Hi, the next product is a six-axis palletizing robot arm on its own pedestal, with a vacuum gripper. The customers are packing plants that run their lines themselves and pay for every repair, so their two fitters must be able to swap any motor in the cell within one shift. It has to carry 50 kg at the tool face, with the load's centre up to 200 mm out from that face and 100 mm off its middle. From the turning axis to the wrist it must reach 1.8 m, filling pallets 150 mm high to a stack of 1.8 m. It should turn at least 160° either way, make a half turn fully loaded in 2 s, and come back to the same spot within 2 mm. The first job is open-topped cartons of 12 kg, 110 mm deep and 200 mm high, so they have to be held by one side.

The hall is dry, 5 to 40 °C, with cardboard dust. We get 800 x 800 mm of floor, and the whole thing must stay under 900 kg for the crane. The existing cabinet gives three-phase 200 V, 5 kVA, and there's air at 5 bar. The tool face must be ISO 9409-1-80-6-M8, because customers have their own tools. If power or air fails, the arm stays where it is and the carton stays on. It must also keep its positions through a year unplugged.

We plan on 400 a year, at no more than 30,000 euros each to build, without the cabinet. We have our own turning, milling, welding and paint. Suppliers nearby do forging, extrusion, moulding, sheet work, gears, grinding and castings of every kind.

**Design reasoning**

**Where the shoulder has to stand**

The reach decides the skeleton. With a carton hanging 40 mm under the tool face and 175 mm from tool face to bend axis, the wrist works between 565 mm (first layer) and 2,015 mm (last layer) above the floor. The middle is 1,290 mm. A 760 mm pedestal and a shoulder 540 mm above it give 1,300 mm. The shoulder stands 145 mm in front of the turning axis, so at 1.8 m the wrist is 1,655 mm away horizontally and at most 735 mm up or down: √(1,655² + 735²) = 1,811 mm. My links are 870 mm and 1,025 mm, the second offset by 110 mm, which stretch to 1,901 mm. A pedestal 400 mm lower would save steel, but the top layer would then need 1,996 mm.

The pedestal is a 280 mm square tube with 10 mm walls and four gussets. Strength doesn't size it; tilt does. At the shoulder's peak torque of 7,800 N m the bare tube leans 7,800,000 x 696 / (210,000 x 1.31 x 10⁸) = 0.0002 rad, or 0.4 mm at the wrist. A 140 mm tube would lean about 3.5 mm and sway by that at every hard stop, too much for an arm that must settle within 2 mm. To save cost I don't machine the weldment. A separate 24 mm top plate is milled alone, bedded in epoxy on the welded head plate and screwed down.

**Keeping weight off the elbow**

I could put the elbow's drive on the turret and work the forearm through a rod. That takes a 13 kg motor and a 26 kg reducer off the elbow, worth 39 x 9.81 x 0.87 = 330 N m at the shoulder. It also adds a lever, a rod and their bearings for the customer to look after. I put the drive on the elbow axis and check whether the shoulder can bear it.

The three wrist motors are another matter. Bend and flange motors at the wrist would load the shoulder with 14 x 9.81 x 1.9 = 260 N m; behind the elbow they cost about 90 N m. They go behind, with shafts through the forearm.

Beyond the shoulder everything cast is aluminium A356, since each kilogram at the elbow costs 8.5 N m. Turret and base are ductile iron: their weight isn't lifted, and they hold the largest reducers. All are sand cast. Their rooms need cores, and at 400 a year there are too few pieces to spread large dies over.

Torque per axis, from estimated link masses, with the wrist at 1.8 m and, unless stated, the tool held out level:

- Shoulder: about 2,900 N m at the first layer with the tool hanging down, and some 3,050 N m there with it held out level. The motor gives 25.5 x 141 = 3,600 N m; the reducer is rated 3,050 N m, peak 7,800 N m.
- Elbow: about 1,100 N m, against 11.5 x 141 = 1,620 N m and a reducer rated 1,370 N m.
- Bend: 50 x 9.81 x √(0.375² + 0.1²) = 190 N m, some 200 N m with the yoke. The motor gives 547 N m, the reducer 268 N m.
- Roll: the same 200 N m at worst, against 502 N m and 370 N m.
- Flange: 50 x 9.81 x 0.1 = 49 N m, against 432 N m and 153 N m.
- Swivel: no weight, only inertia, about 550 kg m² stretched out with the tool hanging. The reducer's 4,900 N m peak gives 9 rad/s².

All reducers but the flange's are cycloidal, with their own main bearings; only the bend needs another, on its far cheek. One arc minute of play is 0.6 mm at 2 m; a planetary box with five would use up 3 mm. The flange has a strain wave reducer, which fits the short nose.

**A full turn with a solid stop**

The swivel reducer is hollow, because the leads of turret and arm rise through its middle in a 60 mm bore. The motor therefore stands beside it and drives a 120-tooth gear with a 30-tooth pinion. A fixed stop with two 45 mm buffers, a 30 mm block and a 44 mm lug takes 164 mm of a 202 mm radius, or 47°, which leaves 157° either way. So the lug pushes a dog that slides 42 mm to either side before it meets a buffer, and the arm turns 180° both ways.

**Two shafts through a slim forearm**

The forearm tapers from 62 mm radius behind its collar to 46 mm near the wrist, with walls of about 9 mm. With the load held out level, bending gives about 8 MPa at both 560 and 700 mm from the elbow, against some 60 MPa that sand-cast A356-T6 bears in fatigue, so casting and stiffness set the wall.

Inside run a 30 mm tube for the bend and a 16 mm shaft for the flange. The shaft turns at 350°/s x 80 / 6 = 4,667 rpm. Over its free length of about 1,040 mm it would whirl near 1,800 rpm. I therefore split the tube into two halves, joined by a sleeve with a needle bearing that holds the shaft's middle. Half the span raises the figure fourfold on rigid supports. The tube gives, so I count on about 5,600 rpm, still to be tested.

In the wrist, mitre gears turn the corner to the bend reducer in the large disc, and a belt in the other cheek carries the flange drive forward. Both long shafts leave with the wrist as one unit.

**Leads, assembly and the fitter**

No wire passes through the wrist. The elbow housing's leads run unbroken as one 29 mm bundle, up the swivel, in along the shoulder axis, through the lower arm and over the elbow in a sprung loop. The lower arm's hatch is two openings with 112 mm of wall between them, because one long slot would open the box just where the swivel twists it. The gripper's hose runs outside, with a coil each for roll, bend and flange.

Assembly goes upward: pedestal; turret, swivel reducer and base as one unit; shoulder drive; lower arm; the elbow housing from its bench; forearm; the finished wrist; then the motor plate with the bend drive, the flange motor, and last the covers, lamp bar and gripper. For service, swivel and shoulder motors are in the open, the elbow motor is under the side cover, and bend and flange motors are under the rear cover. Brakes sit in the motors, so the arm must be propped before one is taken off. Before release it must get struts that lock shoulder and elbow, or it could come down on a fitter; the tool has to hang straight down, unloaded.

**Against the brief**

- 50 kg with the offset load: at 1.8 m with the tool hanging, the shoulder needs 2,900 of its rated 3,050 N m. That margin is thin and rests on estimated masses, so it is to be tested. With the tool held out level, the first layer takes the shoulder's whole rating and full stretch about 3,200 N m, above it. Neither pose is settled: the reducer's life there must be worked out and, if it is short, the reducer enlarged or the arm lightened, then tested.
- Reach and stack: met, 2,046 mm at the wrist. At 1.8 m out, 220 mm remain above the last layer for lifting over.
- Turn: met, 180° either way.
- Half turn in 2 s: about 1.4 s calculated at 170°/s, but that peaks at 4,900 x 2.97 = 14,550 W on a 5 kVA supply. Spread over the full 2 s it still peaks at 4,600 W before losses. Not shown: the ramp and the cabinet's energy store must be worked out, then tested.
- Return within 2 mm: to be tested.
- Cartons: 12 kg peels with 12 x 9.81 x 0.055 = 6.5 N m. At 40 kPa the upper three cups give 3 x 98 N x 0.085 m = 25 N m about the lower row, and I count on 20. The weight hangs on friction: 118 N on 6 x 98 N of suction needs a coefficient of 0.2. Grip in fast moves is to be tested; deeper cartons need another gripper.
- Floor: met, 720 mm square.
- Mass: not shown. 262 kg of pedestal, an estimated 550 kg of arm and 7 kg of gripper make 819 of 900 kg, before struts and clamp; the castings must be weighed.
- Tool face: met, six M8 on 80 mm. 200 V: met, all six motors are built for it. 5 bar: the ejector's 40 kPa at the cups is to be tested.
- Power or air failure: missed for the carton. The arm's brakes hold (43 x 141 = 6,060 N m at the shoulder against 3,200, 20 x 141 = 2,820 N m at the elbow against 1,100, at least 800 N m in the wrist against 200). The ejector keeps sucking without power, and a non-return valve keeps the vacuum without air. How long porous board holds is to be tested. Since it leaks, a carton could come down on whoever stands below, so before release the gripper must also get a spring-closed clamp that holds it without air, to be tried on full cartons. Still to be worked out are where it can grip an open-topped carton without hitting the next one on the pallet, how hard the spring may press on board, and the cylinder that opens it.
- A year unplugged: met, 5 Ah / 0.3 mA = 16,700 h against 8,760 h.
- Motor swap in a shift: missed as long as nothing locks shoulder and elbow. Still to be worked out are the struts' seats on turret, lower arm and elbow housing, the load they take, and how an arm whose own motor has failed is brought to where they fit. After that the time is to be tested. The roll motor is the slow one: I don't count on drawing it forward past the housing's nose, and taking it out with its mount means motor plate and belt off first.
- Heat and dust: gears are sealed in grease and belts are covered; to be tested. The leads' life in twist is the doubtful point: 180° in about 0.3 m must be checked against the cable's limit.
- 30,000 euros: not costed, so open until the parts are priced. Sand castings, one small motor used three times, bought reducers and the unmilled weldment serve it.
- 400 a year: the processes suit it; the hours on our own machines are still to be worked out.

The model still lacks both the struts that lock shoulder and elbow and the gripper's spring-closed clamp.

design.py (build123d, millimetres) builds the pieces and their assembly, and ends with product, the parts list, where each made piece names the folder of its shop programs. Its other words: bodies: what moves as one, the first standing still; joins: how the copies of a body hold; joints: a tree, each at 0 in the pose drawn; stops: copies that meet at the end of a range; couples: gears, screws, belts and cables; followers: pushed along until they touch; cables: drawn only; order: each copy with the way it comes from, and how far; show: about six seconds of the product at work; stands: false if it is held, hung or bolted down; mounted: what a wall, door or bench holds; pushed: stays until it is moved on; yearly: how many are made in a year; spec: the ratings, loads, sizes and flows of such a product; drives: what moves each axis; tools: tool points with their payload. Part 1 of 6:

FILE: design.py
"""Six-axis palletizing robot, 50 kg payload, on a pedestal and with a vacuum gripper.

Link frames: x forward or along the link, y to the robot's left, z up.
"""
import math
from bisect import bisect
from functools import cache
from itertools import accumulate
from typing import NamedTuple

from build123d import *


X, Y, Z = Vector(1, 0, 0), Vector(0, 1, 0), Vector(0, 0, 1)
FOOTED = (Align.CENTER, Align.CENTER, Align.MIN)


def facing(way, x=0, y=0, z=0):
    """The plane through a point that looks that way."""
    return Plane((x, y, z), x_dir=Y if way.X else X, z_dir=way)


def polar(radius, angle):
    return radius * math.cos(math.radians(angle)), radius * math.sin(math.radians(angle))


def radial(radius, angle, z):
    """The plane that looks outward from a cylinder about z."""
    return Plane((*polar(radius, angle), z), x_dir=Z, z_dir=(*polar(1, angle), 0))


def about_y(radius, angle, y, x=0, z=0):
    """The plane that looks outward from a cylinder along y through x and z."""
    dx, dz = polar(radius, angle)
    return Plane((x + dx, y, z + dz), x_dir=Y, z_dir=(dx, 0, dz))


def spoke(angle, x=0, z=0):
    """The plane across y whose x runs outward at that angle from an axis along y."""
    dx, dz = polar(1, angle)
    return Plane((x, 0, z), x_dir=(dx, 0, dz), z_dir=-Y)


def bolt_circle(count, pcd, start=0):
    return tuple(polar(pcd / 2, start + k * 360 / count) for k in range(count))


def mirrored(x, y):
    return [(x, y), (-x, y), (-x, -y), (x, -y)]


class Screws(NamedTuple):
    """Like screws whose heads bear on seat; they pass through grip before their thread begins."""
    seat: Plane
    points: list
    m: int
    length: int
    grip: float

    @property
    def places(self):
        return [self.seat.location * Pos(*point) for point in self.points]

    @property
    def on_washers(self):
        thick = WASHERS[self.m][2]
        return self._replace(seat=self.seat.offset(thick), grip=self.grip + thick)


class Servo(NamedTuple):
    frame: int
    length: int
    flange: int
    spigot: float
    pcd: int
    screw: int
    shaft: int
    reach: int
    key: int
    socket: int


class Cycloidal(NamedTuple):
    flange: int
    thick: int
    spigot: int
    skirt: int
    back: int
    carrier: int
    out: int
    planet: int
    case_holes: tuple
    out_holes: tuple
    out_screw: int
    motor: Servo
    motor_gap: int


class Key(NamedTuple):
    width: int
    length: int
    sunk: float


class Pad(NamedTuple):
    """A polyurethane buffer; it is squeezed along its length."""
    wide: int
    high: int
    length: int


class BeltDrive(NamedTuple):
    """Pulleys on the plane's origin and on its x axis, and a roller on an eccentric that stands on the plane and presses the belt's back."""
    plane: Plane
    teeth: tuple
    apart: int
    width: int
    length: int
    roller: tuple
    roller_d: int
    throw: float
    screw: int = 0

    @property
    def pivot(self):
        return self.roller[0] + self.throw, self.roller[1]

    @property
    def screws(self):
        high = self.width + 7
        return Screws(self.plane.offset(high), [self.pivot], 5, self.screw, high)


class Ground(float):
    """A diameter that is ground to size."""


# Shop allowances
STOCK, DRAFT, LEAD = 3, 1, 0.5
SEAL_LEAD, SEAL_ANGLE = 2, 30  # the lead-in of a bore that an O-ring is pushed into
SLIP, REGISTER, BOND = 0.04, 0.05, 0.03  # off a bored spigot, off a bought unit's h7 spigot, off a seat that takes retaining compound
P6, G6 = 0.02, 0.01  # over and under size, of a locating pin's shank and head
K5 = 0.01  # on the ground seat of a bearing
RELIEF = 2  # behind a bearing's seat, so that the shoulder touches the outer ring only
PITCH = {3: 0.5, 4: 0.7, 5: 0.8, 6: 1, 8: 1.25, 10: 1.5, 12: 1.75, 16: 2, 20: 2.5}
CLEARANCE = {3: 3.4, 4: 4.5, 5: 5.5, 6: 6.6, 8: 9, 10: 11, 12: 13.5, 16: 17.5, 20: 22}
HEAD = {3: 5.5, 4: 7, 5: 8.5, 6: 10, 8: 13, 10: 16, 12: 18, 16: 24, 20: 30}  # ISO 4762
COUNTERBORE = {4: 8, 5: 10, 6: 11, 8: 15, 10: 18, 12: 20, 16: 26, 20: 34}
WASHERS = {8: (8.4, 16, 1.6), 10: (10.5, 20, 2), 12: (13, 24, 2.5), 16: (17, 30, 3)}  # ISO 7089, 300 HV
KEY3, KEY4, KEY4_LONG, KEY5 = Key(3, 10, 1.8), Key(4, 10, 2), Key(4, 18, 2), Key(5, 14, 3)  # DIN 6885
GAUGE_D, GAUGE_DEPTH = 6, 6  # a reamed hole on either side of each axis takes a pin gauge when the axis is at zero

PEDESTAL, SHOULDER_X, SHOULDER_Z, LOWER_ARM, ELBOW_OFFSET, FOREARM, HAND = 760, 145, 540, 870, 110, 1025, 175
SWIVEL, LEAN, DIP = -7, 66, 68

# Motors and reducers
LARGE = Servo(180, 270, 18, 114.3, 200, 12, 35, 50, 10, 40)
MEDIUM = Servo(130, 255, 12, 110, 145, 8, 24, 40, 8, 23)
SMALL = Servo(130, 150, 12, 110, 145, 8, 16, 30, 5, 17)
SPIGOT_H, SHAFT_SHOULDER, SIGNAL_SOCKET, SUN_D = 4, 5, 16, 24
PLUG_AMPS = {40: 75, 23: 30, 17: 20}  # round motor plugs M40, M23 and M17
CORD, SQUEEZED, GROOVE_W, THIN_CORD = 3, 2.4, 4, 1.5  # O-rings
RING_DEPTH, PAD_GRIP = 12, 8  # of a reducer case's O-ring, of a buffer's screw
SHOULDER_RV = Cycloidal(325, 30, 284, 45, 45, 245, 58, 104, bolt_circle(16, 304, 11.25), bolt_circle(12, 190, 15), 16, LARGE, 122)
ELBOW_RV = Cycloidal(280, 25, 240, 21, 33, 204, 48, 74, bolt_circle(12, 260, 15), bolt_circle(12, 156, 15), 12, MEDIUM, 100)
MODULE, BACKLASH = 2, 0.15
CENTRE_TEETH, PINION_TEETH = 120, 30
SWIVEL_RATIO, ARM_RATIO, ROLL_RATIO, BEND_RATIO, WAVE_RATIO = 35, 141, 32.54, 81, 80
BELT_PITCH, BELT_BACK, BELT_LIFT = 5, 1.7, 4.5

# Pedestal
TOP_PLATE, TOP_T, TOP_CLIP, FLOOR_PLATE, FLOOR_T = 470, 24, 35, 720, 25
COLUMN, COLUMN_WALL, COLUMN_R, GUSSET_T, GUSSET_TOP, GUSSET_FOOT = 280, 10, 20, 20, 85, 170
HEAD_PLATE, HEAD_T = 450, 15  # welded to the column; the machined top plate is bedded on it
COLUMN_H = PEDESTAL - TOP_T - HEAD_T - FLOOR_T
TOP_SCREWS = Screws(facing(-Z, z=-TOP_T - HEAD_T), mirrored(185, 70) + mirrored(70, 185), 16, 35, HEAD_T)
ANCHORS = mirrored(320, 320) + mirrored(320, 110)

# Base
FOOT, FOOT_T, FOOT_CLIP, BASE_R, BASE_H, BASE_W, BASE_FRONT, BASE_REAR, BASE_WALL = 455, 22, 35, 188, 118, 250, 190, -310, 13
REAR_W = 268
CLAMP_HOLE, BASE_CLAMPS = 9, bolt_circle(12, 318, 15)  # for the fixture
DECK_UNDER, DECK_TOP, CARRIER_Z, RIB_ANGLE = 100, 125, 121, 49
FOOT_BOLTS = Screws(facing(Z, z=FOOT_T), mirrored(195, 155) + mirrored(122, 200), 20, 45, FOOT_T)
FOOT_DOWELS = [(0, 207), (208, 0)]  # a round pin and a diamond pin
CARRIER_SCREWS = Screws(facing(-Z, z=DECK_UNDER), bolt_circle(12, 210, 15), 16, 45, CARRIER_Z - DECK_UNDER)
CARRIER_DOWEL, ZERO_PIN = (105, 0), polar(202, -RIB_ANGLE)
TUBE_D, TUBE_BORE, TUBE_TOP, TUBE_RING, TUBE_RING_Z = 70, 60, 360, 65, 110
TUBE_TIP, TUBE_CONE = 65, 7  # opens the lip seal, DIN 3760
# The swivel's old grease is pressed down through the reducer into a gallery under it, and out along a drilling to a plug at the side
GALLERY_D, GALLERY_Z, DRAIN_R, DRAIN_M, DRAIN_PITCH, DRAIN_RIB = 150, 117, 68, 14, 1.5, 26
DRAIN = facing(-Y, 0, -191.5, 110.5)
TUBE_SCREWS = Screws(facing(-Z, z=DECK_UNDER - 6), bolt_circle(4, 86, 45), 5, 16, 6)
# The arm's leads run unbroken from the base's sockets to their own plugs, side by side in one bundle: diameter, and y and x in it where it ends in the elbow housing
ARM_LEADS = {"Elbow power": (9, 9, -4), "Roll power": (9, 0, -1), "Bend power": (9, -8, -5.5), "Flange power": (9, 1, -10),
             "Elbow encoder": (6, 10.5, 4), "Roll encoder": (6, 7, 9), "Bend encoder": (6, -5.5, 4.5), "Flange encoder": (6, -11, 2),
             "air": (8, 0, 10), "lamp": (4, 5, 3), "tool": (4, -7, 10)}
BUNDLE_D, BUNDLE_BEND = 29, 45
# The leads through the tube: diameter, height under the deck, and x and y in the tube
RISERS = {"turret power": (18, 18, 10, 14), "turret signal": (9, 35, 21, -6), "arm": (BUNDLE_D, 58, -9, -8)}
RELIEF_X = -123
RELIEF_SCREWS = Screws(facing(-Z, RELIEF_X, 0, DECK_UNDER - 6), [(0, -36), (0, 36)], 6, 16, 6)
PANEL, PANEL_T = facing(-X, BASE_REAR, 0, 60), 3
PANEL_W, PANEL_H, WINDOW_W, WINDOW_H = 262, 108, 228, 76
PANEL_FACE = PANEL.offset(PANEL_T)
PANEL_SCREWS = Screws(PANEL_FACE, mirrored(123, 46) + [(0, 46), (0, -46)], 5, 12, PANEL_T)
POWER_AT, SIGNAL_AT, AIR_AT, GLAND_AT = [(-6, 0), (-78, 0)], (56, 0), (98, -16), (98, 16)  # power for the turret and for the arm
POWER_HOLE, SIGNAL_HOLE, AIR_THREAD, GLAND_THREAD, SENSOR_THREAD = 50, 32, 14, 12, 12
# A cover shuts the base where it overhangs the pedestal, and carries the encoders' battery
BOTTOM_L, BOTTOM_T = -BASE_REAR - TOP_PLATE // 2 - 1, 3
BOTTOM_FACE = facing(-Z, BASE_REAR + BOTTOM_L / 2, 0, -BOTTOM_T)
BOTTOM_SCREWS = Screws(BOTTOM_FACE, mirrored(24, REAR_W / 2 - 6), 5, 12, BOTTOM_T)
BOARD_AT, BATTERY_AT = (10, -74), (14, 76)
BOARD_W, BOARD_H, BOARD_T, BOARD_LIFT, BOARD_PLUG_X = 56, 40, 1.6, 8, 16
BOARD_HOLES = mirrored(24, 16)
BOARD_POSTS = [(BOARD_AT[0] + y, BOARD_AT[1] + x) for x, y in BOARD_HOLES]
BATTERY_EARS = [(0, -31), (0, 31)]
BATTERY_SCREWS = Screws(BOTTOM_FACE, [(BATTERY_AT[0], BATTERY_AT[1] + y) for _, y in BATTERY_EARS], 4, 10, BOTTOM_T)
EARTH_SEAT, EARTH_AT, TERMINAL_T, SERRATED_T = PANEL.offset(-44), (-98, -26), 1, 0.7
EARTH_SCREWS = Screws(EARTH_SEAT.offset(TERMINAL_T + SERRATED_T), [EARTH_AT], 6, 10, TERMINAL_T + SERRATED_T)
# A lug under the turret pushes a dog along a pocket of the base and into a buffer, a degree past either end of the full turn
LUG_W, LUG_FROM, LUG_Z, TOOTH_W, DOG_W, DOG_TRAVEL, DOG_PLAY = 44, 189, 172, 30, 56, 42, 0.3
SWIVEL_PAD, POCKET_X, POCKET_W, POCKET_FLOOR, POCKET_TOP, STOP_COVER_T = Pad(42, 62, 45), -254, 60, 130, 200, 6
POCKET_END, STOP_BACK, STOP_FRONT = DOG_W / 2 + DOG_TRAVEL + SWIVEL_PAD.length, BASE_REAR + 2, -212
STOP_COVER_SCREWS = Screws(facing(Z, POCKET_X - 10, 0, POCKET_TOP + STOP_COVER_T), mirrored(28, POCKET_END + 9), 8, 20, STOP_COVER_T)
SENSOR_X, SENSOR_Z, ANGLE_W, ANGLE_LEG, ANGLE_T = -239, 226, 38, 44, 3
ANGLE_FOOT = POCKET_TOP + STOP_COVER_T
SENSOR_SCREWS = Screws(facing(Z, SENSOR_X - 28, 0, ANGLE_FOOT + ANGLE_T), [(0, -12), (0, 12)], 5, 8, ANGLE_T)

# Turret
CASE_D, CASE_Z, RING_Z, RING_TOP, RING_R, DRUM_R, DRUM_TOP, CHAMBER_R, CHAMBER_TOP = 368, 128, 205, 240, 215, 150, 358, 132, 322
CARRIER_D, CASE_SPIGOT, SLEEVE_D, CENTRE_BORE, CENTRE_Z, CENTRE_FACE = 260, 300, 90, 95, 290, 20
CASE_SCREWS = Screws(facing(-Z, z=RING_Z - 62), bolt_circle(16, 335, 11.25), 12, 80, 62)
CENTRE_SCREWS = Screws(facing(Z, z=CENTRE_Z + CENTRE_FACE), bolt_circle(6, 112), 8, 30, CENTRE_FACE)
SWIVEL_MOTOR_ANGLE, SWIVEL_MOTOR_Z = 140, 400
SWIVEL_MOTOR = Plane((*polar(MODULE * (CENTRE_TEETH + PINION_TEETH) / 2, SWIVEL_MOTOR_ANGLE), SWIVEL_MOTOR_Z), x_dir=(*polar(1, SWIVEL_MOTOR_ANGLE + 90), 0), z_dir=-Z)
PINION_LENGTH = 106
BOSS_R, BOSS_LIP, SHOULDER_SEAT, DOME_RIB_FROM = 190, -105, -77, 28
SHOULDER_MOUNT = facing(-Y, SHOULDER_X, SHOULDER_SEAT, SHOULDER_Z)
SHOULDER_MOTOR = SHOULDER_MOUNT.offset(-SHOULDER_RV.motor_gap)
SHOULDER_CASE_SCREWS = Screws(SHOULDER_MOUNT.offset(SHOULDER_RV.thick), SHOULDER_RV.case_holes, 12, 50, SHOULDER_RV.thick)
# The arm's lug meets a buffer 2 degrees past either end of the shoulder's range; a cast abutment stands behind each
SHOULDER_PAD, BUFFER_R, BUFFER_Y, BUFFER_ANGLE, LUG_ANGLE, LUG_HALF, ABUTMENT_T = Pad(50, 30, 60), 215, -124, 114.5, 22.5, 25, 35
SHOULDER_STOPS = [(spoke(90 + side * BUFFER_ANGLE, SHOULDER_X, SHOULDER_Z), side) for side in (1, -1)]
LEDGE, LEDGE_W, LEDGE_H, LEDGE_L, EYE_AT = facing(Y, 270, SHOULDER_MOTOR.origin.Y, 598), 50, 55, 125, 84
LEDGE_SCREWS = Screws(LEDGE.offset(104), [(-13, 16), (13, 16)], 10, 120, 104)
CAM_T, CAM_W, CAM_ARC, CAM_STARTS, CAM_HOLES = 6, 14, 80, (-50, 52), (6, 74)
OUTRIGGER_W, OUTRIGGER_T, OUTRIGGER_FOOT, OUTRIGGER_RISE, OUTRIGGER_REACH = 80, 6, 52, 76, 100
OUTRIGGERS = [Pos(-55, -218, RING_TOP) * Rot(0, 0, -90), Pos(-35, 218, RING_TOP) * Rot(0, 0, 90)]
OUTRIGGER_HOLES, SHELF_HOLES = [(-36, -16), (-36, 16)], [(50, -30), (50, 30)]
SHELF_Z = OUTRIGGER_RISE + OUTRIGGER_T
SHOULDER_GAUGE = 135

# Lower arm: rows of x, z from and to, y outward from and to, fullness, parting
ARM_MID, ARM_OUTER, ARM_WALL, HUB_R, HUB_FACE, HEAD_R, HEAD_FACE = 215, -296, 14, 185, -109, 148, -165
ARM_ROWS = [(-165, -165, 165, 142, 288, 5, ARM_MID), (30, -165, 165, 142, 288, 5, ARM_MID), (220, -135, 128, 142, 288, 5, ARM_MID), (450, -112, 88, 150, 288, 5, ARM_MID),
            (680, -122, 100, 166, 288, 5, ARM_MID), (850, -135, 130, 174, 288, 5, ARM_MID), (1002, -135, 130, 174, 288, 5, ARM_MID)]
ROOM_FROM, ROOM_TO, NOSE_ROOM_Y = 174, 728, -268
# Radii of the hubs' rooms, at the floor and toward the lid: the shoulder hub's wall thickens toward the floor that feeds it
HUB_ROOM, HEAD_ROOM = (HUB_R - 31, HUB_R - 29), (HEAD_R - 20, HEAD_R - 22)
NOSE_X, NOSE_OUTLINE, NOSE_POCKET = 1020, [(-170, 55), (-228, 55), (-356, -88), (-374, -160), (-352, -190), (-170, -190)], [(-240, -8), (-335, -124), (-190, -124)]
ELBOW_SEAT = -136
SHOULDER_OUT, ELBOW_OUT = SHOULDER_SEAT - SHOULDER_RV.out, ELBOW_SEAT - ELBOW_RV.out
SHOULDER_OUT_SCREWS = Screws(facing(-Y, 0, SHOULDER_OUT - 35), SHOULDER_RV.out_holes, 16, 65, 35)
ELBOW_OUT_SCREWS = Screws(facing(-Y, LOWER_ARM, ELBOW_OUT - 26), ELBOW_RV.out_holes, 12, 50, 26)
SHOULDER_WELL, ELBOW_WELL, LID_T, LID_HOLE = 258, 190, 4, 48
SHOULDER_LID_SCREWS = Screws(facing(-Y, 0, ARM_OUTER - LID_T), bolt_circle(6, SHOULDER_WELL + 16, 30), 6, 16, LID_T)
ELBOW_LID_SCREWS = Screws(facing(-Y, LOWER_ARM, ARM_OUTER - LID_T), bolt_circle(6, ELBOW_WELL + 16, 30), 6, 16, LID_T)
HATCH, HATCH_L, HATCH_W = facing(-Y, 445, ARM_OUTER, -10), 400, 124
# Under the hatch's cover lie a window for the harness' clips and a core hole; the wall between them closes the arm's section against the swivel's twist
HATCH_WINDOW, HATCH_WINDOW_R, CORE_HOLE_D, CORE_HOLE_AT = (-178, -38, -40, 40), 30, 80, (114, 0)
HATCH_SCREWS = Screws(HATCH.offset(LID_T), mirrored(170, 50) + mirrored(58, 50), 6, 16, LID_T)
ARM_EXIT, ARM_EXIT_D, ARM_EXIT_Y, ARM_RUN_Y = (453, -24), 56, -148, -236
CLIP_M, CLIP_STUD = 8, 12  # of the harness' clips
ARM_CLIP_SEAT, ARM_CLIPS = facing(-Y, 0, -180), [(x, ARM_EXIT[1]) for x in (290, 380)]
# The second lifting eye: with the shoulder at 20 and the elbow at -25 degrees the centre of mass hangs 170 under the line of the two eyes
ARM_EYE, ARM_EYE_L = facing(Z, 470, -ARM_MID - 6, 102), 42
# Over the elbow the bundle loops in a close-wound, plastic-coated spring of 30 bore, which a clip holds at either end
SPRING_D, LOOP_LEAVES, LOOP_CLIP_AT = 33, 75, 66
ARM_PAD = Plane((ARM_EXIT[0], ARM_EXIT_Y, ARM_EXIT[1]), x_dir=spoke(LOOP_LEAVES).x_dir, z_dir=Y)

# Elbow housing
REAR, FRONT, LEFT, RIGHT, BOTTOM, TOP, WALL, SIDE = -116, 205, -105, 240, -25, 230, 12, 234
BARREL_R, RECESS_X, RECESS_Y, RECESS_Z, NOSE_R, ROLL_SEAT = 135, 40, 68, 80, 116, 255
BULKHEAD, GEAR_FLOOR, PLATE_T, COVER_END, COVER_WALL, LOBE_Y, LOBE_TOP = -67, -79, 15, -291, 6, 260, 62
ELBOW_MOUNT = facing(-Y, 0, ELBOW_SEAT)
ELBOW_MOTOR = ELBOW_MOUNT.offset(-ELBOW_RV.motor_gap)
ELBOW_CASE_SCREWS = Screws(ELBOW_MOUNT.offset(ELBOW_RV.thick), ELBOW_RV.case_holes, 12, 45, ELBOW_RV.thick)
WRIST_CENTRES, ROLL_MOTOR_ANGLE, BEND_MOTOR_ANGLE, ROLL_MOTOR_X = 150, 15, -18, 30
LINE = facing(X, z=ELBOW_OFFSET)
ROLL_LINE, BEND_LINE = (LINE.shift_origin(LINE.from_local_coords(polar(WRIST_CENTRES, a))) for a in (ROLL_MOTOR_ANGLE, BEND_MOTOR_ANGLE))
ROLL_MOTOR, BEND_MOTOR, FLANGE_MOTOR = ROLL_LINE.offset(ROLL_MOTOR_X).reverse(), BEND_LINE.offset(REAR - PLATE_T), LINE.offset(REAR - PLATE_T)
# The belt room is dry. Each roller's eccentric takes up 0.9 of its belt's length either way. With the rear cover off, both belts are seen and plucked through
# a hatch in the motor plate; the roll's roller is set through it, and the bend's from outside
ROLL_BELT = BeltDrive(Plane(LINE.offset(GEAR_FLOOR + 1).origin, x_dir=ROLL_LINE.origin - LINE.origin, z_dir=-X), (80, 28), WRIST_CENTRES, 20, 585, (108, -41.8), 40, 2, 35)
BEND_BELT = BeltDrive(Plane(BEND_LINE.offset(REAR - 2).origin, x_dir=LINE.origin - BEND_LINE.origin, z_dir=X), (48, 60), WRIST_CENTRES, 9, 575, (63, 48), 44, 2)
BELT_HATCH, PULLEY_HOLE, STUD_M, STUD_L = (66, 180, 126, 200), 80, 8, 25  # the bend motor comes out with its pulley
ROLL_PULLEY_X, BEND_PULLEY_X = (GEAR_FLOOR - 4 - ROLL_BELT.width, GEAR_FLOOR - 3), (REAR + 2, REAR + 3 + BEND_BELT.width)
GUARD_BORE, GUARD_D, SLEEVE_BEARING_X = 56, 74, 198  # a cast tube keeps the leads off the roll shaft
WINDOW, WINDOW_R = (18, 50, 186, 212), 8  # for the leads, in y and z
PLATE_BACK = facing(X, REAR - PLATE_T).reverse()
PLATE_SCREWS = Screws(PLATE_BACK.offset(-7), [(y, -z) for y, z in ((-58, 204), (-72, 28), (5, -4), (70, -6), (224, 107), (114, 221), (2, 214))], 6, 20, PLATE_T - 7)
PLATE_DOWELS = [(-45, 0), (196, -6)]
REAR_COVER_SCREWS = Screws(PLATE_BACK.offset(16), [(y, -z) for y, z in ((-84, 209), (-84, -4), (220, -4), (220, 209))], 6, 30, 16)
SIDE_SCREWS = Screws(facing(Y, y=SIDE + 8), [(x, -z) for x, z in ((-92, 195), (0, 200), (-92, 20), *(polar(BARREL_R - 8, a) for a in (225, 270, 315, 0)))], 6, 20, 8)
MOUNT_SCREWS = Screws(ROLL_LINE.offset(GEAR_FLOOR + 6.5).reverse(), bolt_circle(4, 68, 45), 6, 16, 5.5)
ROLL_MOUNT = LINE.offset(ROLL_SEAT)
ROLL_CASE_SCREWS = Screws(ROLL_MOUNT.offset(18), bolt_circle(12, 200, 15), 8, 35, 18)
BAR_X, BAR_PAD, BAR_D, BAR_WALL, BAR_FROM, BAR_TO = 238, 232, 32, 3.5, -358, 270
BAR_Z = BAR_PAD + BAR_D / 2
BAR_SCREWS = Screws(facing(Z, BAR_X, 0, BAR_PAD + BAR_D), [(0, -48), (0, 48)], 6, 45, BAR_D)
CORE_D, CORE_L, LAMP_M, LAMP_THREAD = 24.8, 130, 27, 12
LAMP_LEAD, LEAD_HOLE = facing(-X, -BAR_D / 2, 110), 14
OUTLET_AT = (172, -10)
OUTLET_SCREWS = Screws(facing(-Z, *OUTLET_AT, BOTTOM - 22), [(-12, -18), (12, 18)], 4, 30, 22)
ENTRY_ANGLE, ENTRY_Y, ENTRY_D, LOOP_ANGLE, LOOP_Y, LOOP_R = 265, 10, 40, 240, -124, 166
# Two lugs of the arm meet the buffers on either side of one cast abutment, at -73 and 192 degrees
ELBOW_PAD, STOP_R, STOP_Y, STOP_ANGLE, STOP_LUG_ANGLE, STOP_HALF, STOP_LUG_T = Pad(60, 22, 40), 180, -152, 30.5, 47.5, 19, 36
ELBOW_STOP, ELBOW_GAUGE, STOP_LUG_Y = spoke(STOP_ANGLE), 150, -146

# Forearm: outline as radius and x
ROLL_OUT, COLLAR_END, WRIST_JOINT = ROLL_SEAT + 35, 400, -180
FOREARM_END = FOREARM + WRIST_JOINT
FOREARM_OUTLINE = [(91, ROLL_OUT - 7), (91, 322), (87, 328), (84, COLLAR_END), (62, COLLAR_END), (56, 560), (50, 700), (46, 810), (48, FOREARM_END + STOCK)]
FOREARM_BORE = [(58, ROLL_OUT - 40), (58, 370), (52, 410), (47, 560), (41, 700), (37, 800), (28, 820), (28, FOREARM_END + 40)]
COLLAR_SEAT, SCALLOP_D, SCALLOP_AT, RIB_R = COLLAR_END - STOCK, 80, 102.5, 74  # the washers' seats are cut by a disc between the ribs
FOREARM_SCREWS = Screws(facing(X, COLLAR_SEAT), bolt_circle(8, 146, 22.5), 10, 130, COLLAR_SEAT - ROLL_OUT)
WRIST_PCD, WRIST_EAR, WRIST_EAR_T = 114, 20, 20
WRIST_SCREWS = Screws(facing(-X, WRIST_JOINT - 12), bolt_circle(6, WRIST_PCD), 8, 30, 12)
FOREARM_DOWEL, WRIST_DOWEL_ANGLE = (0, 73), 210
WRIST_DOWEL = polar(WRIST_PCD / 2, WRIST_DOWEL_ANGLE)
PAD_X, PAD_Z, TIP_PAD_X, SIDE_LUG_Y, SIDE_LUG_H = 705, 56, 822, -60, 29
PAD_SCREWS = Screws(facing(Z, PAD_X, 0, PAD_Z), [(0, -16), (0, 16)], 5, 6, 0)  # they keep the user's tapped holes clean
TOOL_LINE_D, LINE_CLIP_H = 10, 20  # the gripper's hose, with five cores in its jacket
FOREARM_CLIP = facing(Y, 760, 54)
LINE_TUBE, LINE_TUBE_WALL, LINE_SHAFT, TUBE_END, SHAFT_END, TUBE_END_L = 30, 3, 16, 29.94, 15.94, 36
TUBE_FROM, TUBE_TO, SHAFT_FROM, SHAFT_TO = -75, FOREARM - 171, -99, FOREARM - 145
COUPLING_D, COUPLING_L, SHAFT_KEYS = 28, 49, (-88, FOREARM - 157)
# The bend tube is two like halves in a sleeve, whose sealed needle bearing keeps the flange shaft from whirling
TUBE_MID, TUBE_GAP, TUBE_KEY, SOCKET_L, STEADY_D, NEEDLE = (TUBE_FROM + TUBE_TO) / 2, 25, 16, 30, 38, (16, 22, 20)
HALF_TUBE = (TUBE_TO - TUBE_FROM - TUBE_GAP) / 2
TUBE_STARTS = (TUBE_FROM, TUBE_TO - HALF_TUBE)

# Wrist
NECK_R, KNUCKLE_R, KNUCKLE_Y, CHEEK_Y, DISC_R, DISC_Y, BEND_SEAT = 44, 56, 44, 47, 107, -96, -64
CASE_TOP_R, CASE_END_R, CASE_Y, BELT_FLOOR, IDLER_X, FLANGE_SEAT, HAND_R = 60, 38, 92, 63, 85, 128, 78
CARTRIDGE_D, CARTRIDGE_END, CARTRIDGE_RING_X, CARTRIDGE_COLLAR, COLLAR_RECESS = 62, -44, -154, 80, 9
CARTRIDGE_SCREWS = Screws(facing(-X, WRIST_JOINT + COLLAR_RECESS - 4), bolt_circle(4, 71, 45), 4, 12, 4)
# Lip seals keep the mitre gears' grease from the belt and from the forearm: bore, outside, width
CROSS_SEAL, CARTRIDGE_SEAL, PINION_SEAL = (17, 40, 7), (40, 47, 4), (12, 18, 3)
BEND_RING_DEPTH, BEND_FACE_RING, SCREW_RING, TRUNNION_RING, TRUNNION_RING_Y = 7.5, 69, 9, 43.5, 39  # O-rings
CROSS_BEARING_Y, CROSS_BEARING_W = 35, 17.5
SHIM = 0.5  # behind each mitre gear; picked on the bench for 0.05 to 0.15 of backlash before the gear is bonded
BIG_MITRE, SMALL_MITRE = (2, 28, 10, 40, 30, KEY4), (1.5, 20, 6, 27, 10, KEY3)  # module, teeth, face, mounting distance, bore, key
WRIST_BELT = BeltDrive(facing(Y, y=BELT_FLOOR - 1), (24, 24), IDLER_X, 15, 295, (50, 19.5), 26, 1.2, 30)
BEND_MOUNT, FLANGE_MOUNT = facing(-Y, 0, BEND_SEAT), facing(X, FLANGE_SEAT)
BEND_CASE_SCREWS = Screws(BEND_MOUNT.offset(16), bolt_circle(12, 166), 8, 30, 16)
BEND_OUT_SCREWS = Screws(BEND_MOUNT.offset(14), [polar(46, 120 * k + step) for k in range(3) for step in (-20, 0, 20)], 8, 50, 34)  # between the cranks
INPUT_BEARING_X, YOKE_CLIP = 112, about_y(DISC_R + 8, 240, DISC_Y + 20)
DISC_SCREWS = Screws(facing(-Y, 0, DISC_Y - 5), bolt_circle(6, 201), 5, 12, 5)
TRUNNION_SCREWS = Screws(facing(Y, y=BELT_FLOOR - 6), bolt_circle(4, 56, 45), 5, 22, BELT_FLOOR - 6 - KNUCKLE_Y)
BELT_COVER_T = 4
BELT_COVER_SCREWS = Screws(facing(Y, y=CASE_Y + BELT_COVER_T), [polar(53.5, a) for a in (85, 180, 275)] + [(IDLER_X + x, y) for x, y in (polar(32.5, a) for a in (-65, 65))], 5, 12, BELT_COVER_T)
NOSE_SCREWS = Screws(FLANGE_MOUNT.offset(18), bolt_circle(8, 125, 22.5), 6, 30, 18)
FLANGE_D, FLANGE_T, FLANGE_PILOT, FLANGE_PIN = 100, 12, 50, (40, 0)  # ISO 9409-1-80-6-M8
FLANGE_SCREWS = Screws(facing(Z, z=-6.5), bolt_circle(6, 66, 15), 6, 16, FLANGE_T - 6.5)
FLANGE_DOWEL, PILOT_SHANK = polar(33, 45), 20

# Gripper, from the tool flange: z down, x toward the cup plate
GRIPPER_T, GRIPPER_W, GRIPPER_BACK, GRIPPER_OUT, GRIPPER_DROP, GRIPPER_ROUND = 8, 190, 56, 66, 192, 70
GRIPPER_SCREWS = Screws(facing(Z, z=GRIPPER_T), bolt_circle(6, 80, 30), 8, 18, GRIPPER_T)
CUP_D, CUP_L, CUP_HOLE, CUP_SPOTS = 56, 48, 14, [(y, z) for z in (80, 165) for y in (-62, 0, 62)]
MANIFOLD_Z, MANIFOLD_L, MANIFOLD_H = 122, 170, 24
MANIFOLD_SCREWS = Screws(facing(-X, GRIPPER_OUT, 0, MANIFOLD_Z), [(-31, 0), (31, 0)], 5, 16, GRIPPER_T)
EJECTOR_Z, EJECTOR_BOX = 40, (96, 34, 24)
EJECTOR_SCREWS = Screws(facing(X, GRIPPER_OUT + GRIPPER_T + EJECTOR_BOX[2], 0, EJECTOR_Z), [(-38, -11), (38, 11)], 4, 30, EJECTOR_BOX[2])

# Bearings: bore, outside, width, grams
BEARINGS = {6818: (90, 115, 13, 280), 6910: (50, 72, 12, 130), 6814: (70, 90, 10, 140), 6812: (60, 78, 10, 105), 6808: (40, 52, 7, 33), 6904: (20, 37, 9, 37), 6003: (17, 35, 10, 39),
            6001: (12, 28, 8, 22), 6801: (12, 21, 5, 6), 3203: (17, 40, 17.5, 96)}


# ---------------------------------------------------------------- features

FEATURES = []


def noted(kind, **sizes):
    """Keeps a machined feature's sizes for the piece's program."""
    FEATURES.append({"kind": kind, **sizes})


def spun(outline, plane=Plane.XY, at=((0, 0),), mode=Mode.ADD):
    """Revolves (radius, height) corners about the plane's normal."""
    solid = Solid.revolve(Face(Wire.make_polygon([(r, 0, z) for r, z in outline])), 360, Axis.Z)
    add([solid.moved(plane.location * Pos(*point)) for point in at], mode=mode)


def rod(plane, d, start, end, at=((0, 0),), bore=0, mode=Mode.ADD):
    spun([(bore / 2, start), (d / 2, start), (d / 2, end), (bore / 2, end)], plane, at, mode)


def slab(plane, outline, start, end, radius=0, taper=0, mode=Mode.ADD):
    """Extrudes a polygon with round corners from start to end along the plane's normal."""
    with BuildSketch(plane.offset(start)) as sketch:
        area = sum(a[0] * b[1] - a[1] * b[0] for a, b in zip(outline, outline[1:] + outline[:1]))
        Polygon(*outline[::1 if area > 0 else -1], align=None)
        if radius:
            fillet(sketch.vertices(), radius)
    extrude(sketch.sketch, amount=end - start, taper=taper, mode=mode)


def box(x0, x1, y0, y1):
    return [(x0, y0), (x1, y0), (x1, y1), (x0, y1)]


def clipped(size, clip):
    """A square with its corners cut off."""
    a, b = size / 2, size / 2 - clip
    return [(a, -b), (a, b), (b, a), (-b, a), (-a, b), (-a, -b), (-b, -a), (b, -a)]


def notched(screws, angles, width, height):
    """Cast notches for screw heads, open outward at the angles given."""
    for point, angle in zip(screws.points[-len(angles):], angles):
        slab(Plane(screws.seat.location * Pos(*point) * Rot(0, 0, angle)), box(-width / 2, 60, -width / 2, width / 2), 0, height, width / 2 - 0.5, -DRAFT - 0.5, Mode.SUBTRACT)


def pear(r0, r1, apart):
    """Two circles on the x axis and their tangents."""
    angle = math.degrees(math.acos((r0 - r1) / apart))
    (x0, y0), (x1, y1) = polar(r0, angle), polar(r1, angle)
    with BuildSketch() as sketch:
        with BuildLine():
            ThreePointArc((x0, y0), (-r0, 0), (x0, -y0))
            Line((x0, -y0), (apart + x1, -y1))
            ThreePointArc((apart + x1, -y1), (apart + r1, 0), (apart + x1, y1))
            Line((apart + x1, y1), (x0, y0))
        make_face()
    return sketch.sketch


def faced(plane, d=0, inner=0, area=None, stock=STOCK, cutter=50):
    """Mills the stock off a ring, or off a rectangle (x0, x1, y0, y1)."""
    if area:
        slab(plane, box(*area), 0, stock + 0.5, cutter / 2, mode=Mode.SUBTRACT)
    else:
        rod(plane, d, 0, stock + 0.5, bore=inner, mode=Mode.SUBTRACT)
    noted("face", plane=plane, d=d, inner=inner, area=area, stock=stock, cutter=cutter)


def bored(plane, d, depth, cored=0, fit=False, at=(0, 0), sealed=False):
    """A flat-bottomed bore in a hole of size cored; a fit has a lead-in, a long one if an O-ring seals it."""
    lead, angle = (SEAL_LEAD, SEAL_ANGLE) if sealed else (LEAD, 45)
    mouth = [(d / 2 + lead * math.tan(math.radians(angle)), 0), (d / 2, -lead)] if fit else [(d / 2, 0)]
    spun([(0, 0), *mouth, (d / 2, -depth), (0, -depth)], plane, [at], Mode.SUBTRACT)
    noted("bore", plane=plane, at=at, d=d, depth=depth, cored=cored, fit=fit, lead=lead, angle=angle)


def far_mouth(plane, d, cored):
    """The lead-in for an O-ring at the far end of a bore that is finished from its other side."""
    depth = 3 * SEAL_LEAD
    bored(plane, d - 2, depth, cored)
    spun([(0, 0), (d / 2 + SEAL_LEAD * math.tan(math.radians(SEAL_ANGLE)), 0), (d / 2, -SEAL_LEAD), (0, -SEAL_LEAD)], plane, mode=Mode.SUBTRACT)
    noted("mouth", plane=plane, at=(0, 0), d=d, depth=depth, lead=SEAL_LEAD, angle=SEAL_ANGLE)


def lead_in(plane, d):
    """Chamfers the end of a spigot."""
    spun([(d / 2 - LEAD, 0), (d / 2 + LEAD, 0), (d / 2 + LEAD, -2 * LEAD)], plane, mode=Mode.SUBTRACT)
    noted("lead-in", plane=plane, d=d)


def undercut(plane, d, width, opening):
    """A groove or back face from the plane down, cut by a disc that enters through a hole, or from outside if opening is larger than d."""
    rod(plane, max(d, opening + 2), -width, 0, bore=d if opening > d else 0, mode=Mode.SUBTRACT)
    noted("undercut", plane=plane, d=d, width=width, opening=opening)


def scalloped(plane, points, d, width, feed):
    """Back faces from the plane down, each cut by a disc that is fed toward the plane's origin until it stands on a point."""
    rod(plane, d, -width, 0, points, mode=Mode.SUBTRACT)
    noted("scallop", plane=plane, points=points, d=d, width=width, feed=feed)


def drilled(plane, points, d, depth, through=True, ream=False, jig=False):
    """Holes to depth; a blind one ends in the drill's point, which on the mill lies 1.5 below the reamer's end."""
    pilot, below = d - 0.3 * ream, 1.5 * (ream and not jig)
    end = [(d / 2, -depth - 0.5), (0, -depth - 0.5)] if through else [(d / 2, -depth), (pilot / 2, -depth), (pilot / 2, -depth - below), (0, -depth - below - point_of(pilot, jig))]
    spun([(0, 0.5), (d / 2, 0.5), *dict.fromkeys(end)], plane, points, Mode.SUBTRACT)
    noted("ream" if ream else "drill", plane=plane, points=points, d=d, depth=depth, through=through, jig=jig)


def point_of(d, jig):
    """The length of a drill's point: 118 degrees in the jig, 140 on the mill."""
    return d / 2 / math.tan(math.radians(59 if jig else 70))


def spotted(plane, points, d, depth):
    """Counterbores from depth above the plane down to it."""
    rod(plane, d, 0, depth + 0.5, points, mode=Mode.SUBTRACT)
    noted("counterbore", plane=plane.offset(depth), points=points, d=d, depth=depth)


def threaded(plane, points, m, depth, through=False, jig=False, pitch=None):
    """Tapped holes, drilled two pitches deeper if blind."""
    pitch = pitch or PITCH[m]
    core, deep = round(m - pitch + 0.001, 1), depth + 2 * pitch
    end = [(m / 2, -depth - 0.5), (0, -depth - 0.5)] if through else [(m / 2, -depth), (core / 2, -depth), (core / 2, -deep), (0, -deep - point_of(core, jig))]
    spun([(0, 0.5), (m / 2, 0.5), *end], plane, points, Mode.SUBTRACT)
    noted("tap", plane=plane, points=points, m=m, pitch=pitch, d=core, depth=depth, through=through, jig=jig)


def clear_for(screws, sink=0, seat=None, depth=None, jig=False):
    """Clearance holes for screws, under counterbores sink deep."""
    seat = seat or screws.seat
    if sink:
        spotted(seat, screws.points, COUNTERBORE[screws.m], sink)
    drilled(seat, screws.points, CLEARANCE[screws.m], depth or screws.grip, jig=jig)


def tap_for(screws, face=None, through=0, jig=False):
    """Tapped holes for screws: two pitches past their tips, or through a wall."""
    depth = through or screws.length - screws.grip + 2 * PITCH[screws.m]
    threaded(face or screws.seat.offset(-screws.grip), screws.points, screws.m, depth, bool(through), jig)


def gauge_hole(plane, depth=GAUGE_DEPTH):
    drilled(plane, [(0, 0)], GAUGE_D, depth, through=False, ream=True, jig=True)


def pad_screws(frame, radius, offset, y, way):
    """The screw that keeps a buffer on a face at offset from a spoke; way: 1 if the face looks the way that angles count."""
    seat = Plane(frame.from_local_coords((radius, offset, -y)), x_dir=frame.x_dir, z_dir=frame.y_dir * way)
    return Screws(seat.offset(PAD_GRIP), [(0, 0)], 6, 20, PAD_GRIP)


def wrist_ears(plane, start, end):
    """The ears of the wrist's screws and dowel."""
    for angle in (*range(0, 360, 360 // len(WRIST_SCREWS.points)), WRIST_DOWEL_ANGLE):
        slab(plane.rotated((angle, 0, 0)), box(30, (WRIST_PCD + WRIST_EAR) / 2, -WRIST_EAR / 2, WRIST_EAR / 2), start, end, WRIST_EAR / 2 - 0.5)


def motor_screws(motor, mount, length):
    return Screws(mount.offset(-motor.flange).reverse(), bolt_circle(4, motor.pcd, 45), motor.screw, length, motor.flange)


def stepped(start, steps, way):
    """Corners of a turned contour from (diameter, end) steps; a pair of diameters is a cone. Edges that stand out are chamfered."""
    corners = []
    for d, end in steps:
        d0, d1 = d if isinstance(d, tuple) else (d, d)
        corners += [c for c in ((d0 / 2, start), (d1 / 2, end)) if c not in corners[-1:]]
        start = end
    ends = [(corners[0][0] - way * 9, corners[0][1]), *corners, (corners[-1][0] - way * 9, start)]
    out = []
    for before, (r, z), after in zip(ends, corners, ends[2:]):
        if not r:
            out.append((r, z))
        elif before[1] == z and way * (r - before[0]) >= 1.4 and after[0] == r and after[1] - z > 1.2:
            out += [(r - way * LEAD, z), (r, z + LEAD)]
        elif after[1] == z and way * (r - after[0]) >= 1.4 and before[0] == r and z - before[1] > 1.2:
            out += [(r, z - LEAD), (r - way * LEAD, z)]
        else:
            out.append((r, z))
    return out


def turned(start, outside, inside=()):
    """A piece of the lathe along z."""
    outer = stepped(start, outside, 1)
    inner = stepped(start, inside, -1) if inside else [(0, start), (0, outer[-1][1])]
    spun(outer + inner[::-1])
    noted("turn", outer=outer, inner=inner)
    for steps, corners in ((outside, outer), (inside, inner)):
        for d in (d for d, _ in steps if isinstance(d, Ground)):
            on = [k for k, (r, _) in enumerate(corners) if r == d / 2]
            noted("grind", d=d, start=corners[max(on[0] - 1, 0)][1], end=corners[min(on[-1] + 1, len(corners) - 1)][1], inside=corners is inner)


def ground(d, start, end):
    """Grinds a length of bar or tube down to d."""
    rod(Plane.XY, d + 2, start, end, bore=d, mode=Mode.SUBTRACT)
    noted("grind", d=d, start=start, end=end, inside=False)


def ground_end(d, tip, way):
    """Grinds the end of a bar or tube down to d, with a lead-in taper; way points into the bar."""
    profile = [(d / 2 - 0.4, tip), (d / 2, tip + 3 * way), (d / 2, tip + TUBE_END_L * way)][::way]
    spun([*profile, (d, profile[-1][1]), (d, profile[0][1])], mode=Mode.SUBTRACT)
    noted("ground profile", profile=profile)


CENTRE_DRILL = (4, 2.5, 60)  # diameter, depth, angle


def centre_hole(plane):
    _, depth, angle = CENTRE_DRILL
    spun([(0, 0), (depth * math.tan(math.radians(angle / 2)), 0), (0, -depth)], plane, mode=Mode.SUBTRACT)


def grooved(d, start, width, inside=False):
    """A groove for an O-ring, or for a circlip to DIN 471 or, inside, DIN 472."""
    rod(Plane.XY, d if inside else d + 12, start, start + width, bore=0 if inside else d, mode=Mode.SUBTRACT)
    noted("groove", d=d, start=start, width=width, inside=inside)


def key_seat(key, d, z):
    with BuildSketch(facing(X, d / 2 - key.sunk, 0, z)) as seat:
        SlotOverall(key.length, key.width, rotation=90)
    extrude(seat.sketch, amount=key.sunk + 1, mode=Mode.SUBTRACT)
    noted("key seat", key=key, d=d, z=z)


def keyway(width, reach, start, end):
    slab(Plane.XY, box(0, reach, -width / 2, width / 2), start, end, mode=Mode.SUBTRACT)
    noted("keyway", width=width, reach=reach, start=start, end=end)


def keyway_for(key, d, start, end):
    keyway(key.width, d / 2 + key.width - key.sunk + 0.2, start, end)


def half_tooth(radius, pitch_r, module):
    """Half the angle, in degrees, that a 20 degree involute tooth takes at a radius."""
    base, involute = pitch_r * math.cos(math.radians(20)), lambda a: math.tan(a) - a
    return math.degrees((math.pi * module / 2 - BACKLASH) / 2 / pitch_r + involute(math.radians(20)) - involute(math.acos(min(base / radius, 1))))


def hobbed(teeth, start, end):
    """Cuts the gaps of a spur gear; a tooth stands on +x."""
    r = MODULE * teeth / 2
    flank = [polar(radius, half_tooth(radius, r, MODULE)) for radius in (r - 0.9 * MODULE, r, r + 1.15 * MODULE)]
    with BuildSketch(Plane.XY.offset(start)) as gaps:
        with BuildLine():
            middle = Plane((0, 0, 0), z_dir=(*polar(1, 180 / teeth + 90), 0))
            side = ThreePointArc(*flank)
            other = mirror(side, middle)
            ThreePointArc(side @ 0, polar(r - 1.25 * MODULE, 180 / teeth), other @ 0)
            Line(side @ 1, other @ 1)
        make_face()
    gap = Solid.extrude(gaps.sketch.face(), Z * (end - start))
    add([gap.rotate(Axis.Z, k * 360 / teeth) for k in range(teeth)], mode=Mode.SUBTRACT)
    noted("teeth", teeth=teeth, start=start, end=end)


def section(x, y0, y1, z0, z1, n, mid, slope):
    """The outline across X at x: y0 to y1 wide at height mid, z0 to z1 high; n is its fullness, slope its draft."""
    y, half, edges = (y0 + y1) / 2, (y1 - y0) / 2, []
    for high in (z1 - mid, z0 - mid):
        lean = min(slope * abs(high), 0.6 * half)
        turns = [k * math.pi / 400 for k in range(401)]
        rise = [abs(math.sin(t)) ** (2 / n) if 0 < k < 400 else 0 for k, t in enumerate(turns)]
        fine = [Vector(x, y + (half - lean * r) * math.copysign(abs(math.cos(t)) ** (2 / n), math.cos(t)), mid + high * r) for t, r in zip(turns, rise)]
        run = [0, *accumulate((b - a).length for a, b in zip(fine, fine[1:]))]
        spots = [(bisect(run, s := run[-1] * k / 12) - 1, s) for k in range(1, 12)]
        points = [fine[0], *(fine[i] + (fine[i + 1] - fine[i]) * ((s - run[i]) / (run[i + 1] - run[i])) for i, s in spots), fine[-1]]
        ways = [Vector(0, -lean, way * high).normalized() * (run[-1] / 12) for way in (1, -1)]
        edges.append(Edge.make_spline(points, ways, parameters=list(range(13)), scale=False))
    return Wire(edges)


def beam(rows, start, end, wall=0, count=12):
    """A smooth solid along x through the rows, from start to end; with wall, the room inside it."""
    wires = []
    for k in range(count):
        x = start + (end - start) * k / (count - 1)
        i = min(max(bisect([row[0] for row in rows], x) - 1, 0), len(rows) - 2)
        t = (x - rows[i][0]) / (rows[i + 1][0] - rows[i][0])
        _, y0, y1, z0, z1, n, mid = (a + (b - a) * t for a, b in zip(rows[i], rows[i + 1]))
        wires.append(facing(-Y) * section(x, y0 + wall, y1 - wall, z0 + wall, z1 - wall, n, mid, math.tan(math.radians(1.5))))
    return Solid.make_loft(wires)


# ---------------------------------------------------------------- castings: the outer body, the rooms that cores leave, and the machined piece

def cast(body, rooms):
    add(body)
    add(rooms, mode=Mode.SUBTRACT)

@cache
def base_body():
    with BuildPart() as body:
        slab(Plane.XY, clipped(FOOT, FOOT_CLIP), -STOCK, FOOT_T + 2, 20, DRAFT)
        spun([(0, -STOCK), (BASE_R + 2, -STOCK), (BASE_R, BASE_H - 8), (BASE_R - 8, BASE_H), (146, BASE_H), (143, DECK_TOP + STOCK), (0, DECK_TOP + STOCK)])
        slab(Plane.XY, box(0, BASE_FRONT + 2, -BASE_W / 2 - 2, BASE_W / 2 + 2), -STOCK, BASE_H, 12, DRAFT)
        slab(Plane.XY, box(BASE_REAR - STOCK - 2, 0, -REAR_W / 2 - 3, REAR_W / 2 + 3), -STOCK, BASE_H, 6, DRAFT)
        slab(Plane.XY, box(-DRAIN_RIB / 2 - 2, DRAIN_RIB / 2 + 2, DRAIN.origin.Y - 1.5, -140), FOOT_T, DECK_TOP - 2, 4, DRAFT)
        for front, top, start, end in ((-LUG_FROM, LUG_Z - 3, -REAR_W / 2, REAR_W / 2), (POCKET_X, POCKET_TOP + STOCK, -REAR_W / 2, REAR_W / 2),
                                       *((STOP_FRONT, POCKET_TOP + STOCK, *sorted((side * 90, side * REAR_W / 2))) for side in (1, -1))):
            slab(Plane.XY, box(STOP_BACK, front, start, end), BASE_H - 1, top, 6, DRAFT)
        slab(Plane.XY, box(POCKET_X - POCKET_W / 2 + STOCK + 2, POCKET_X + POCKET_W / 2 - STOCK - 2, STOCK + 2 - POCKET_END, POCKET_END - STOCK - 2), POCKET_FLOOR + STOCK, POCKET_TOP + 10, 8, -DRAFT, Mode.SUBTRACT)
        for side in (1, -1):
            slab(Plane.XY.rotated((0, 0, side * RIB_ANGLE)), box(170, 250, -13, 13), 0, BASE_H - 12, 8, DRAFT)
            slab(Plane.XY.rotated((0, 0, side * (180 - RIB_ANGLE))), box(170, 250, -17, 17), 0, BASE_H - 12, 8, DRAFT)
            slab(Plane.XY, [(-160, side * 125), (-130, side * 125), (-150, side * 165), (-160, side * 165)], 0, BASE_H - 14, 3, DRAFT)
            slab(Plane.XY.rotated((0, 0, side * (180 - RIB_ANGLE))), box(RING_R + 6, 248, -14, 14), BASE_H - 12, 180, 6, DRAFT)
    return body.part


@cache
def base_rooms():
    with BuildPart() as rooms:
        under = DECK_UNDER - STOCK
        spun([(0, -STOCK), (BASE_R - BASE_WALL + 2, -STOCK), (BASE_R - BASE_WALL, under), (BASE_R - BASE_WALL - 7, under + 7), (134, under + 7), (128, under), (0, under)])
        slab(Plane.XY, box(BASE_REAR + 16, -140, -REAR_W / 2 + BASE_WALL, REAR_W / 2 - BASE_WALL), -STOCK, under + 7, 12, DRAFT)
        rod(Plane.XY, TUBE_D - 8, 90, DECK_TOP + 30)
        slab(PANEL, box(-WINDOW_W / 2, WINDOW_W / 2, -WINDOW_H / 2, WINDOW_H / 2), -30, 40, 8)
        slab(EARTH_SEAT, box(-REAR_W / 2, EARTH_AT[0] + 8, -50, EARTH_AT[1] + 9), -22, 2, 3, mode=Mode.SUBTRACT)
        slab(Plane.XY, box(-DRAIN_RIB / 2, DRAIN_RIB / 2, -BASE_R, -120), under, BASE_H, mode=Mode.SUBTRACT)
    return rooms.part


def make_base():
    with BuildPart() as base:
        cast(base_body(), base_rooms())
        drilled(facing(Z, z=BASE_H), BASE_CLAMPS, CLAMP_HOLE, BASE_H - DECK_UNDER - 4, jig=True)
        faced(facing(-Z), area=(BASE_REAR - 25, 255, -255, 255))
        faced(facing(-Z, z=DECK_UNDER), 266, 40)
        far_mouth(facing(-Z, z=DECK_UNDER), TUBE_D, TUBE_D - 8)
        tap_for(TUBE_SCREWS)
        tap_for(RELIEF_SCREWS)
        tap_for(BOTTOM_SCREWS)
        drilled(facing(-Z), [(x, -y) for x, y in FOOT_DOWELS], 12, FOOT_T + 2, ream=True, jig=True)
        faced(facing(Z, z=DECK_TOP), 300, 40)
        bored(facing(Z, z=DECK_TOP), CARRIER_D, DECK_TOP - CARRIER_Z, TUBE_D - 8, fit=True)
        bored(facing(Z, z=CARRIER_Z), GALLERY_D, CARRIER_Z - GALLERY_Z, TUBE_D - 8)
        bored(facing(Z, z=GALLERY_Z), TUBE_D, GALLERY_Z - DECK_UNDER + 1, TUBE_D - 8, fit=True)
        drilled(facing(Z, z=GALLERY_Z), [(0, -DRAIN_R)], DRAIN_M, GALLERY_Z - DRAIN.origin.Z, through=False)
        drilled(DRAIN, [(0, 0)], DRAIN_M - DRAIN_PITCH, -DRAIN.origin.Y - DRAIN_R, through=False, jig=True)
        threaded(DRAIN, [(0, 0)], DRAIN_M, 12, jig=True, pitch=DRAIN_PITCH)
        drilled(facing(Z, z=CARRIER_Z), CARRIER_SCREWS.points, CLEARANCE[16], CARRIER_SCREWS.grip)
        drilled(facing(Z, z=CARRIER_Z), [CARRIER_DOWEL], 10, 12, through=False, ream=True)
        spotted(FOOT_BOLTS.seat, FOOT_BOLTS.points, COUNTERBORE[20], 2)
        clear_for(FOOT_BOLTS, jig=True)
        gauge_hole(facing(Z, *ZERO_PIN, BASE_H - 12))
        faced(facing(Z, z=POCKET_TOP), area=(STOP_BACK - 20, STOP_FRONT + 20, -REAR_W / 2 - 25, REAR_W / 2 + 25))
        faced(facing(Z, POCKET_X, 0, POCKET_FLOOR), area=(-POCKET_W / 2, POCKET_W / 2, -POCKET_END, POCKET_END), stock=POCKET_TOP - POCKET_FLOOR, cutter=18)
        tap_for(STOP_COVER_SCREWS)
        faced(PANEL, area=(-160, 160, -80, 80), stock=STOCK + 2)
        tap_for(PANEL_SCREWS)
        spotted(EARTH_SEAT, [EARTH_AT], 20, 2)
        tap_for(EARTH_SCREWS)
    return base.part


TURRET_BOSS = facing(Y, SHOULDER_X, 0, SHOULDER_Z)
MOTOR_PAD_Y = SHOULDER_MOTOR.origin.Y
SHOULDER_PAD_SCREWS = [pad_screws(frame, BUFFER_R, side * (LUG_HALF + SHOULDER_PAD.length), BUFFER_Y, -side) for frame, side in SHOULDER_STOPS]


@cache
def turret_body():
    with BuildPart() as body:
        with BuildSketch(Plane.XZ) as drum:
            Polygon((0, RING_Z - STOCK), (RING_R, RING_Z - STOCK), (RING_R, RING_TOP), (DRUM_R, RING_TOP), (DRUM_R, DRUM_TOP), (0, DRUM_TOP), align=None)
            corners = drum.vertices().sort_by(Axis.Y)
            fillet([v for v in corners if v.X == DRUM_R and v.Y == DRUM_TOP], 28)
            fillet([v for v in drum.vertices() if v.Y == RING_TOP], 6)
        revolve(axis=Axis.Z)
        with BuildSketch(Plane(TURRET_BOSS.origin, x_dir=X, z_dir=Z)):
            with BuildLine():
                Polyline((BOSS_R, -48), (BOSS_R, BOSS_LIP - STOCK), (0, BOSS_LIP - STOCK), (0, MOTOR_PAD_Y + STOCK), (120, MOTOR_PAD_Y + STOCK), (124, 34))
                TangentArc((BOSS_R, -48), (124, 34), tangent=(0, 1))
            make_face()
        revolve(axis=Axis(TURRET_BOSS.origin, Y))
        web = facing(-Y)
        slab(web, [(120, RING_TOP - 4), (204, RING_TOP - 4), (214, 340), (262, 402), (200, 440), (120, 400)], -22, 26, 3)
        slab(web, [(40, RING_TOP - 4), (182, RING_TOP - 4), (192, 320), (236, 384), (140, 420), (40, 400)], 68, 98, 3)
        slab(web, box(48, 180, 330, 420), -18, 80, 10)
        slab(web, box(SHOULDER_X - 22, SHOULDER_X + 22, 700, 752), 6, 58, 10)
        slab(LEDGE, box(-30, 28, -31, 31), -50, STOCK, 8)
        for frame, side in SHOULDER_STOPS:
            face, out = side * (LUG_HALF + SHOULDER_PAD.length), BUFFER_R + SHOULDER_PAD.wide / 2
            slab(frame, box(out - 62, out, face, face + side * ABUTMENT_T), -BOSS_LIP - 1, SHOULDER_PAD.high / 2 - BUFFER_Y, 3)
            slab(frame, [(150, face - side * 25), (out, face), (out, face + side * ABUTMENT_T), (120, face + side * (ABUTMENT_T + 15))], -BOSS_LIP - 32, -BOSS_LIP, 3)
        slab(Plane.XY, box(LUG_FROM, RING_R - 2, -LUG_W / 2, LUG_W / 2), LUG_Z, RING_Z, 3)
        with BuildSketch(Plane(TURRET_BOSS.origin, x_dir=X, z_dir=Z).rotated((0, -DOME_RIB_FROM, 0))):
            with Locations((BOSS_R - 26, 8)):
                RectangleRounded(34, 18, 4)
        revolve(axis=Axis(TURRET_BOSS.origin, -Y), revolution_arc=90 - DOME_RIB_FROM)
        stand = SWIVEL_MOTOR.reverse()
        spun([(0, RING_TOP - SWIVEL_MOTOR_Z - 4), (54, RING_TOP - SWIVEL_MOTOR_Z - 4), (56, -80), (84, -24), (0, -24)], stand)
        slab(stand, clipped(LARGE.frame + 4, 10), -26, STOCK, 6)
    return body.part
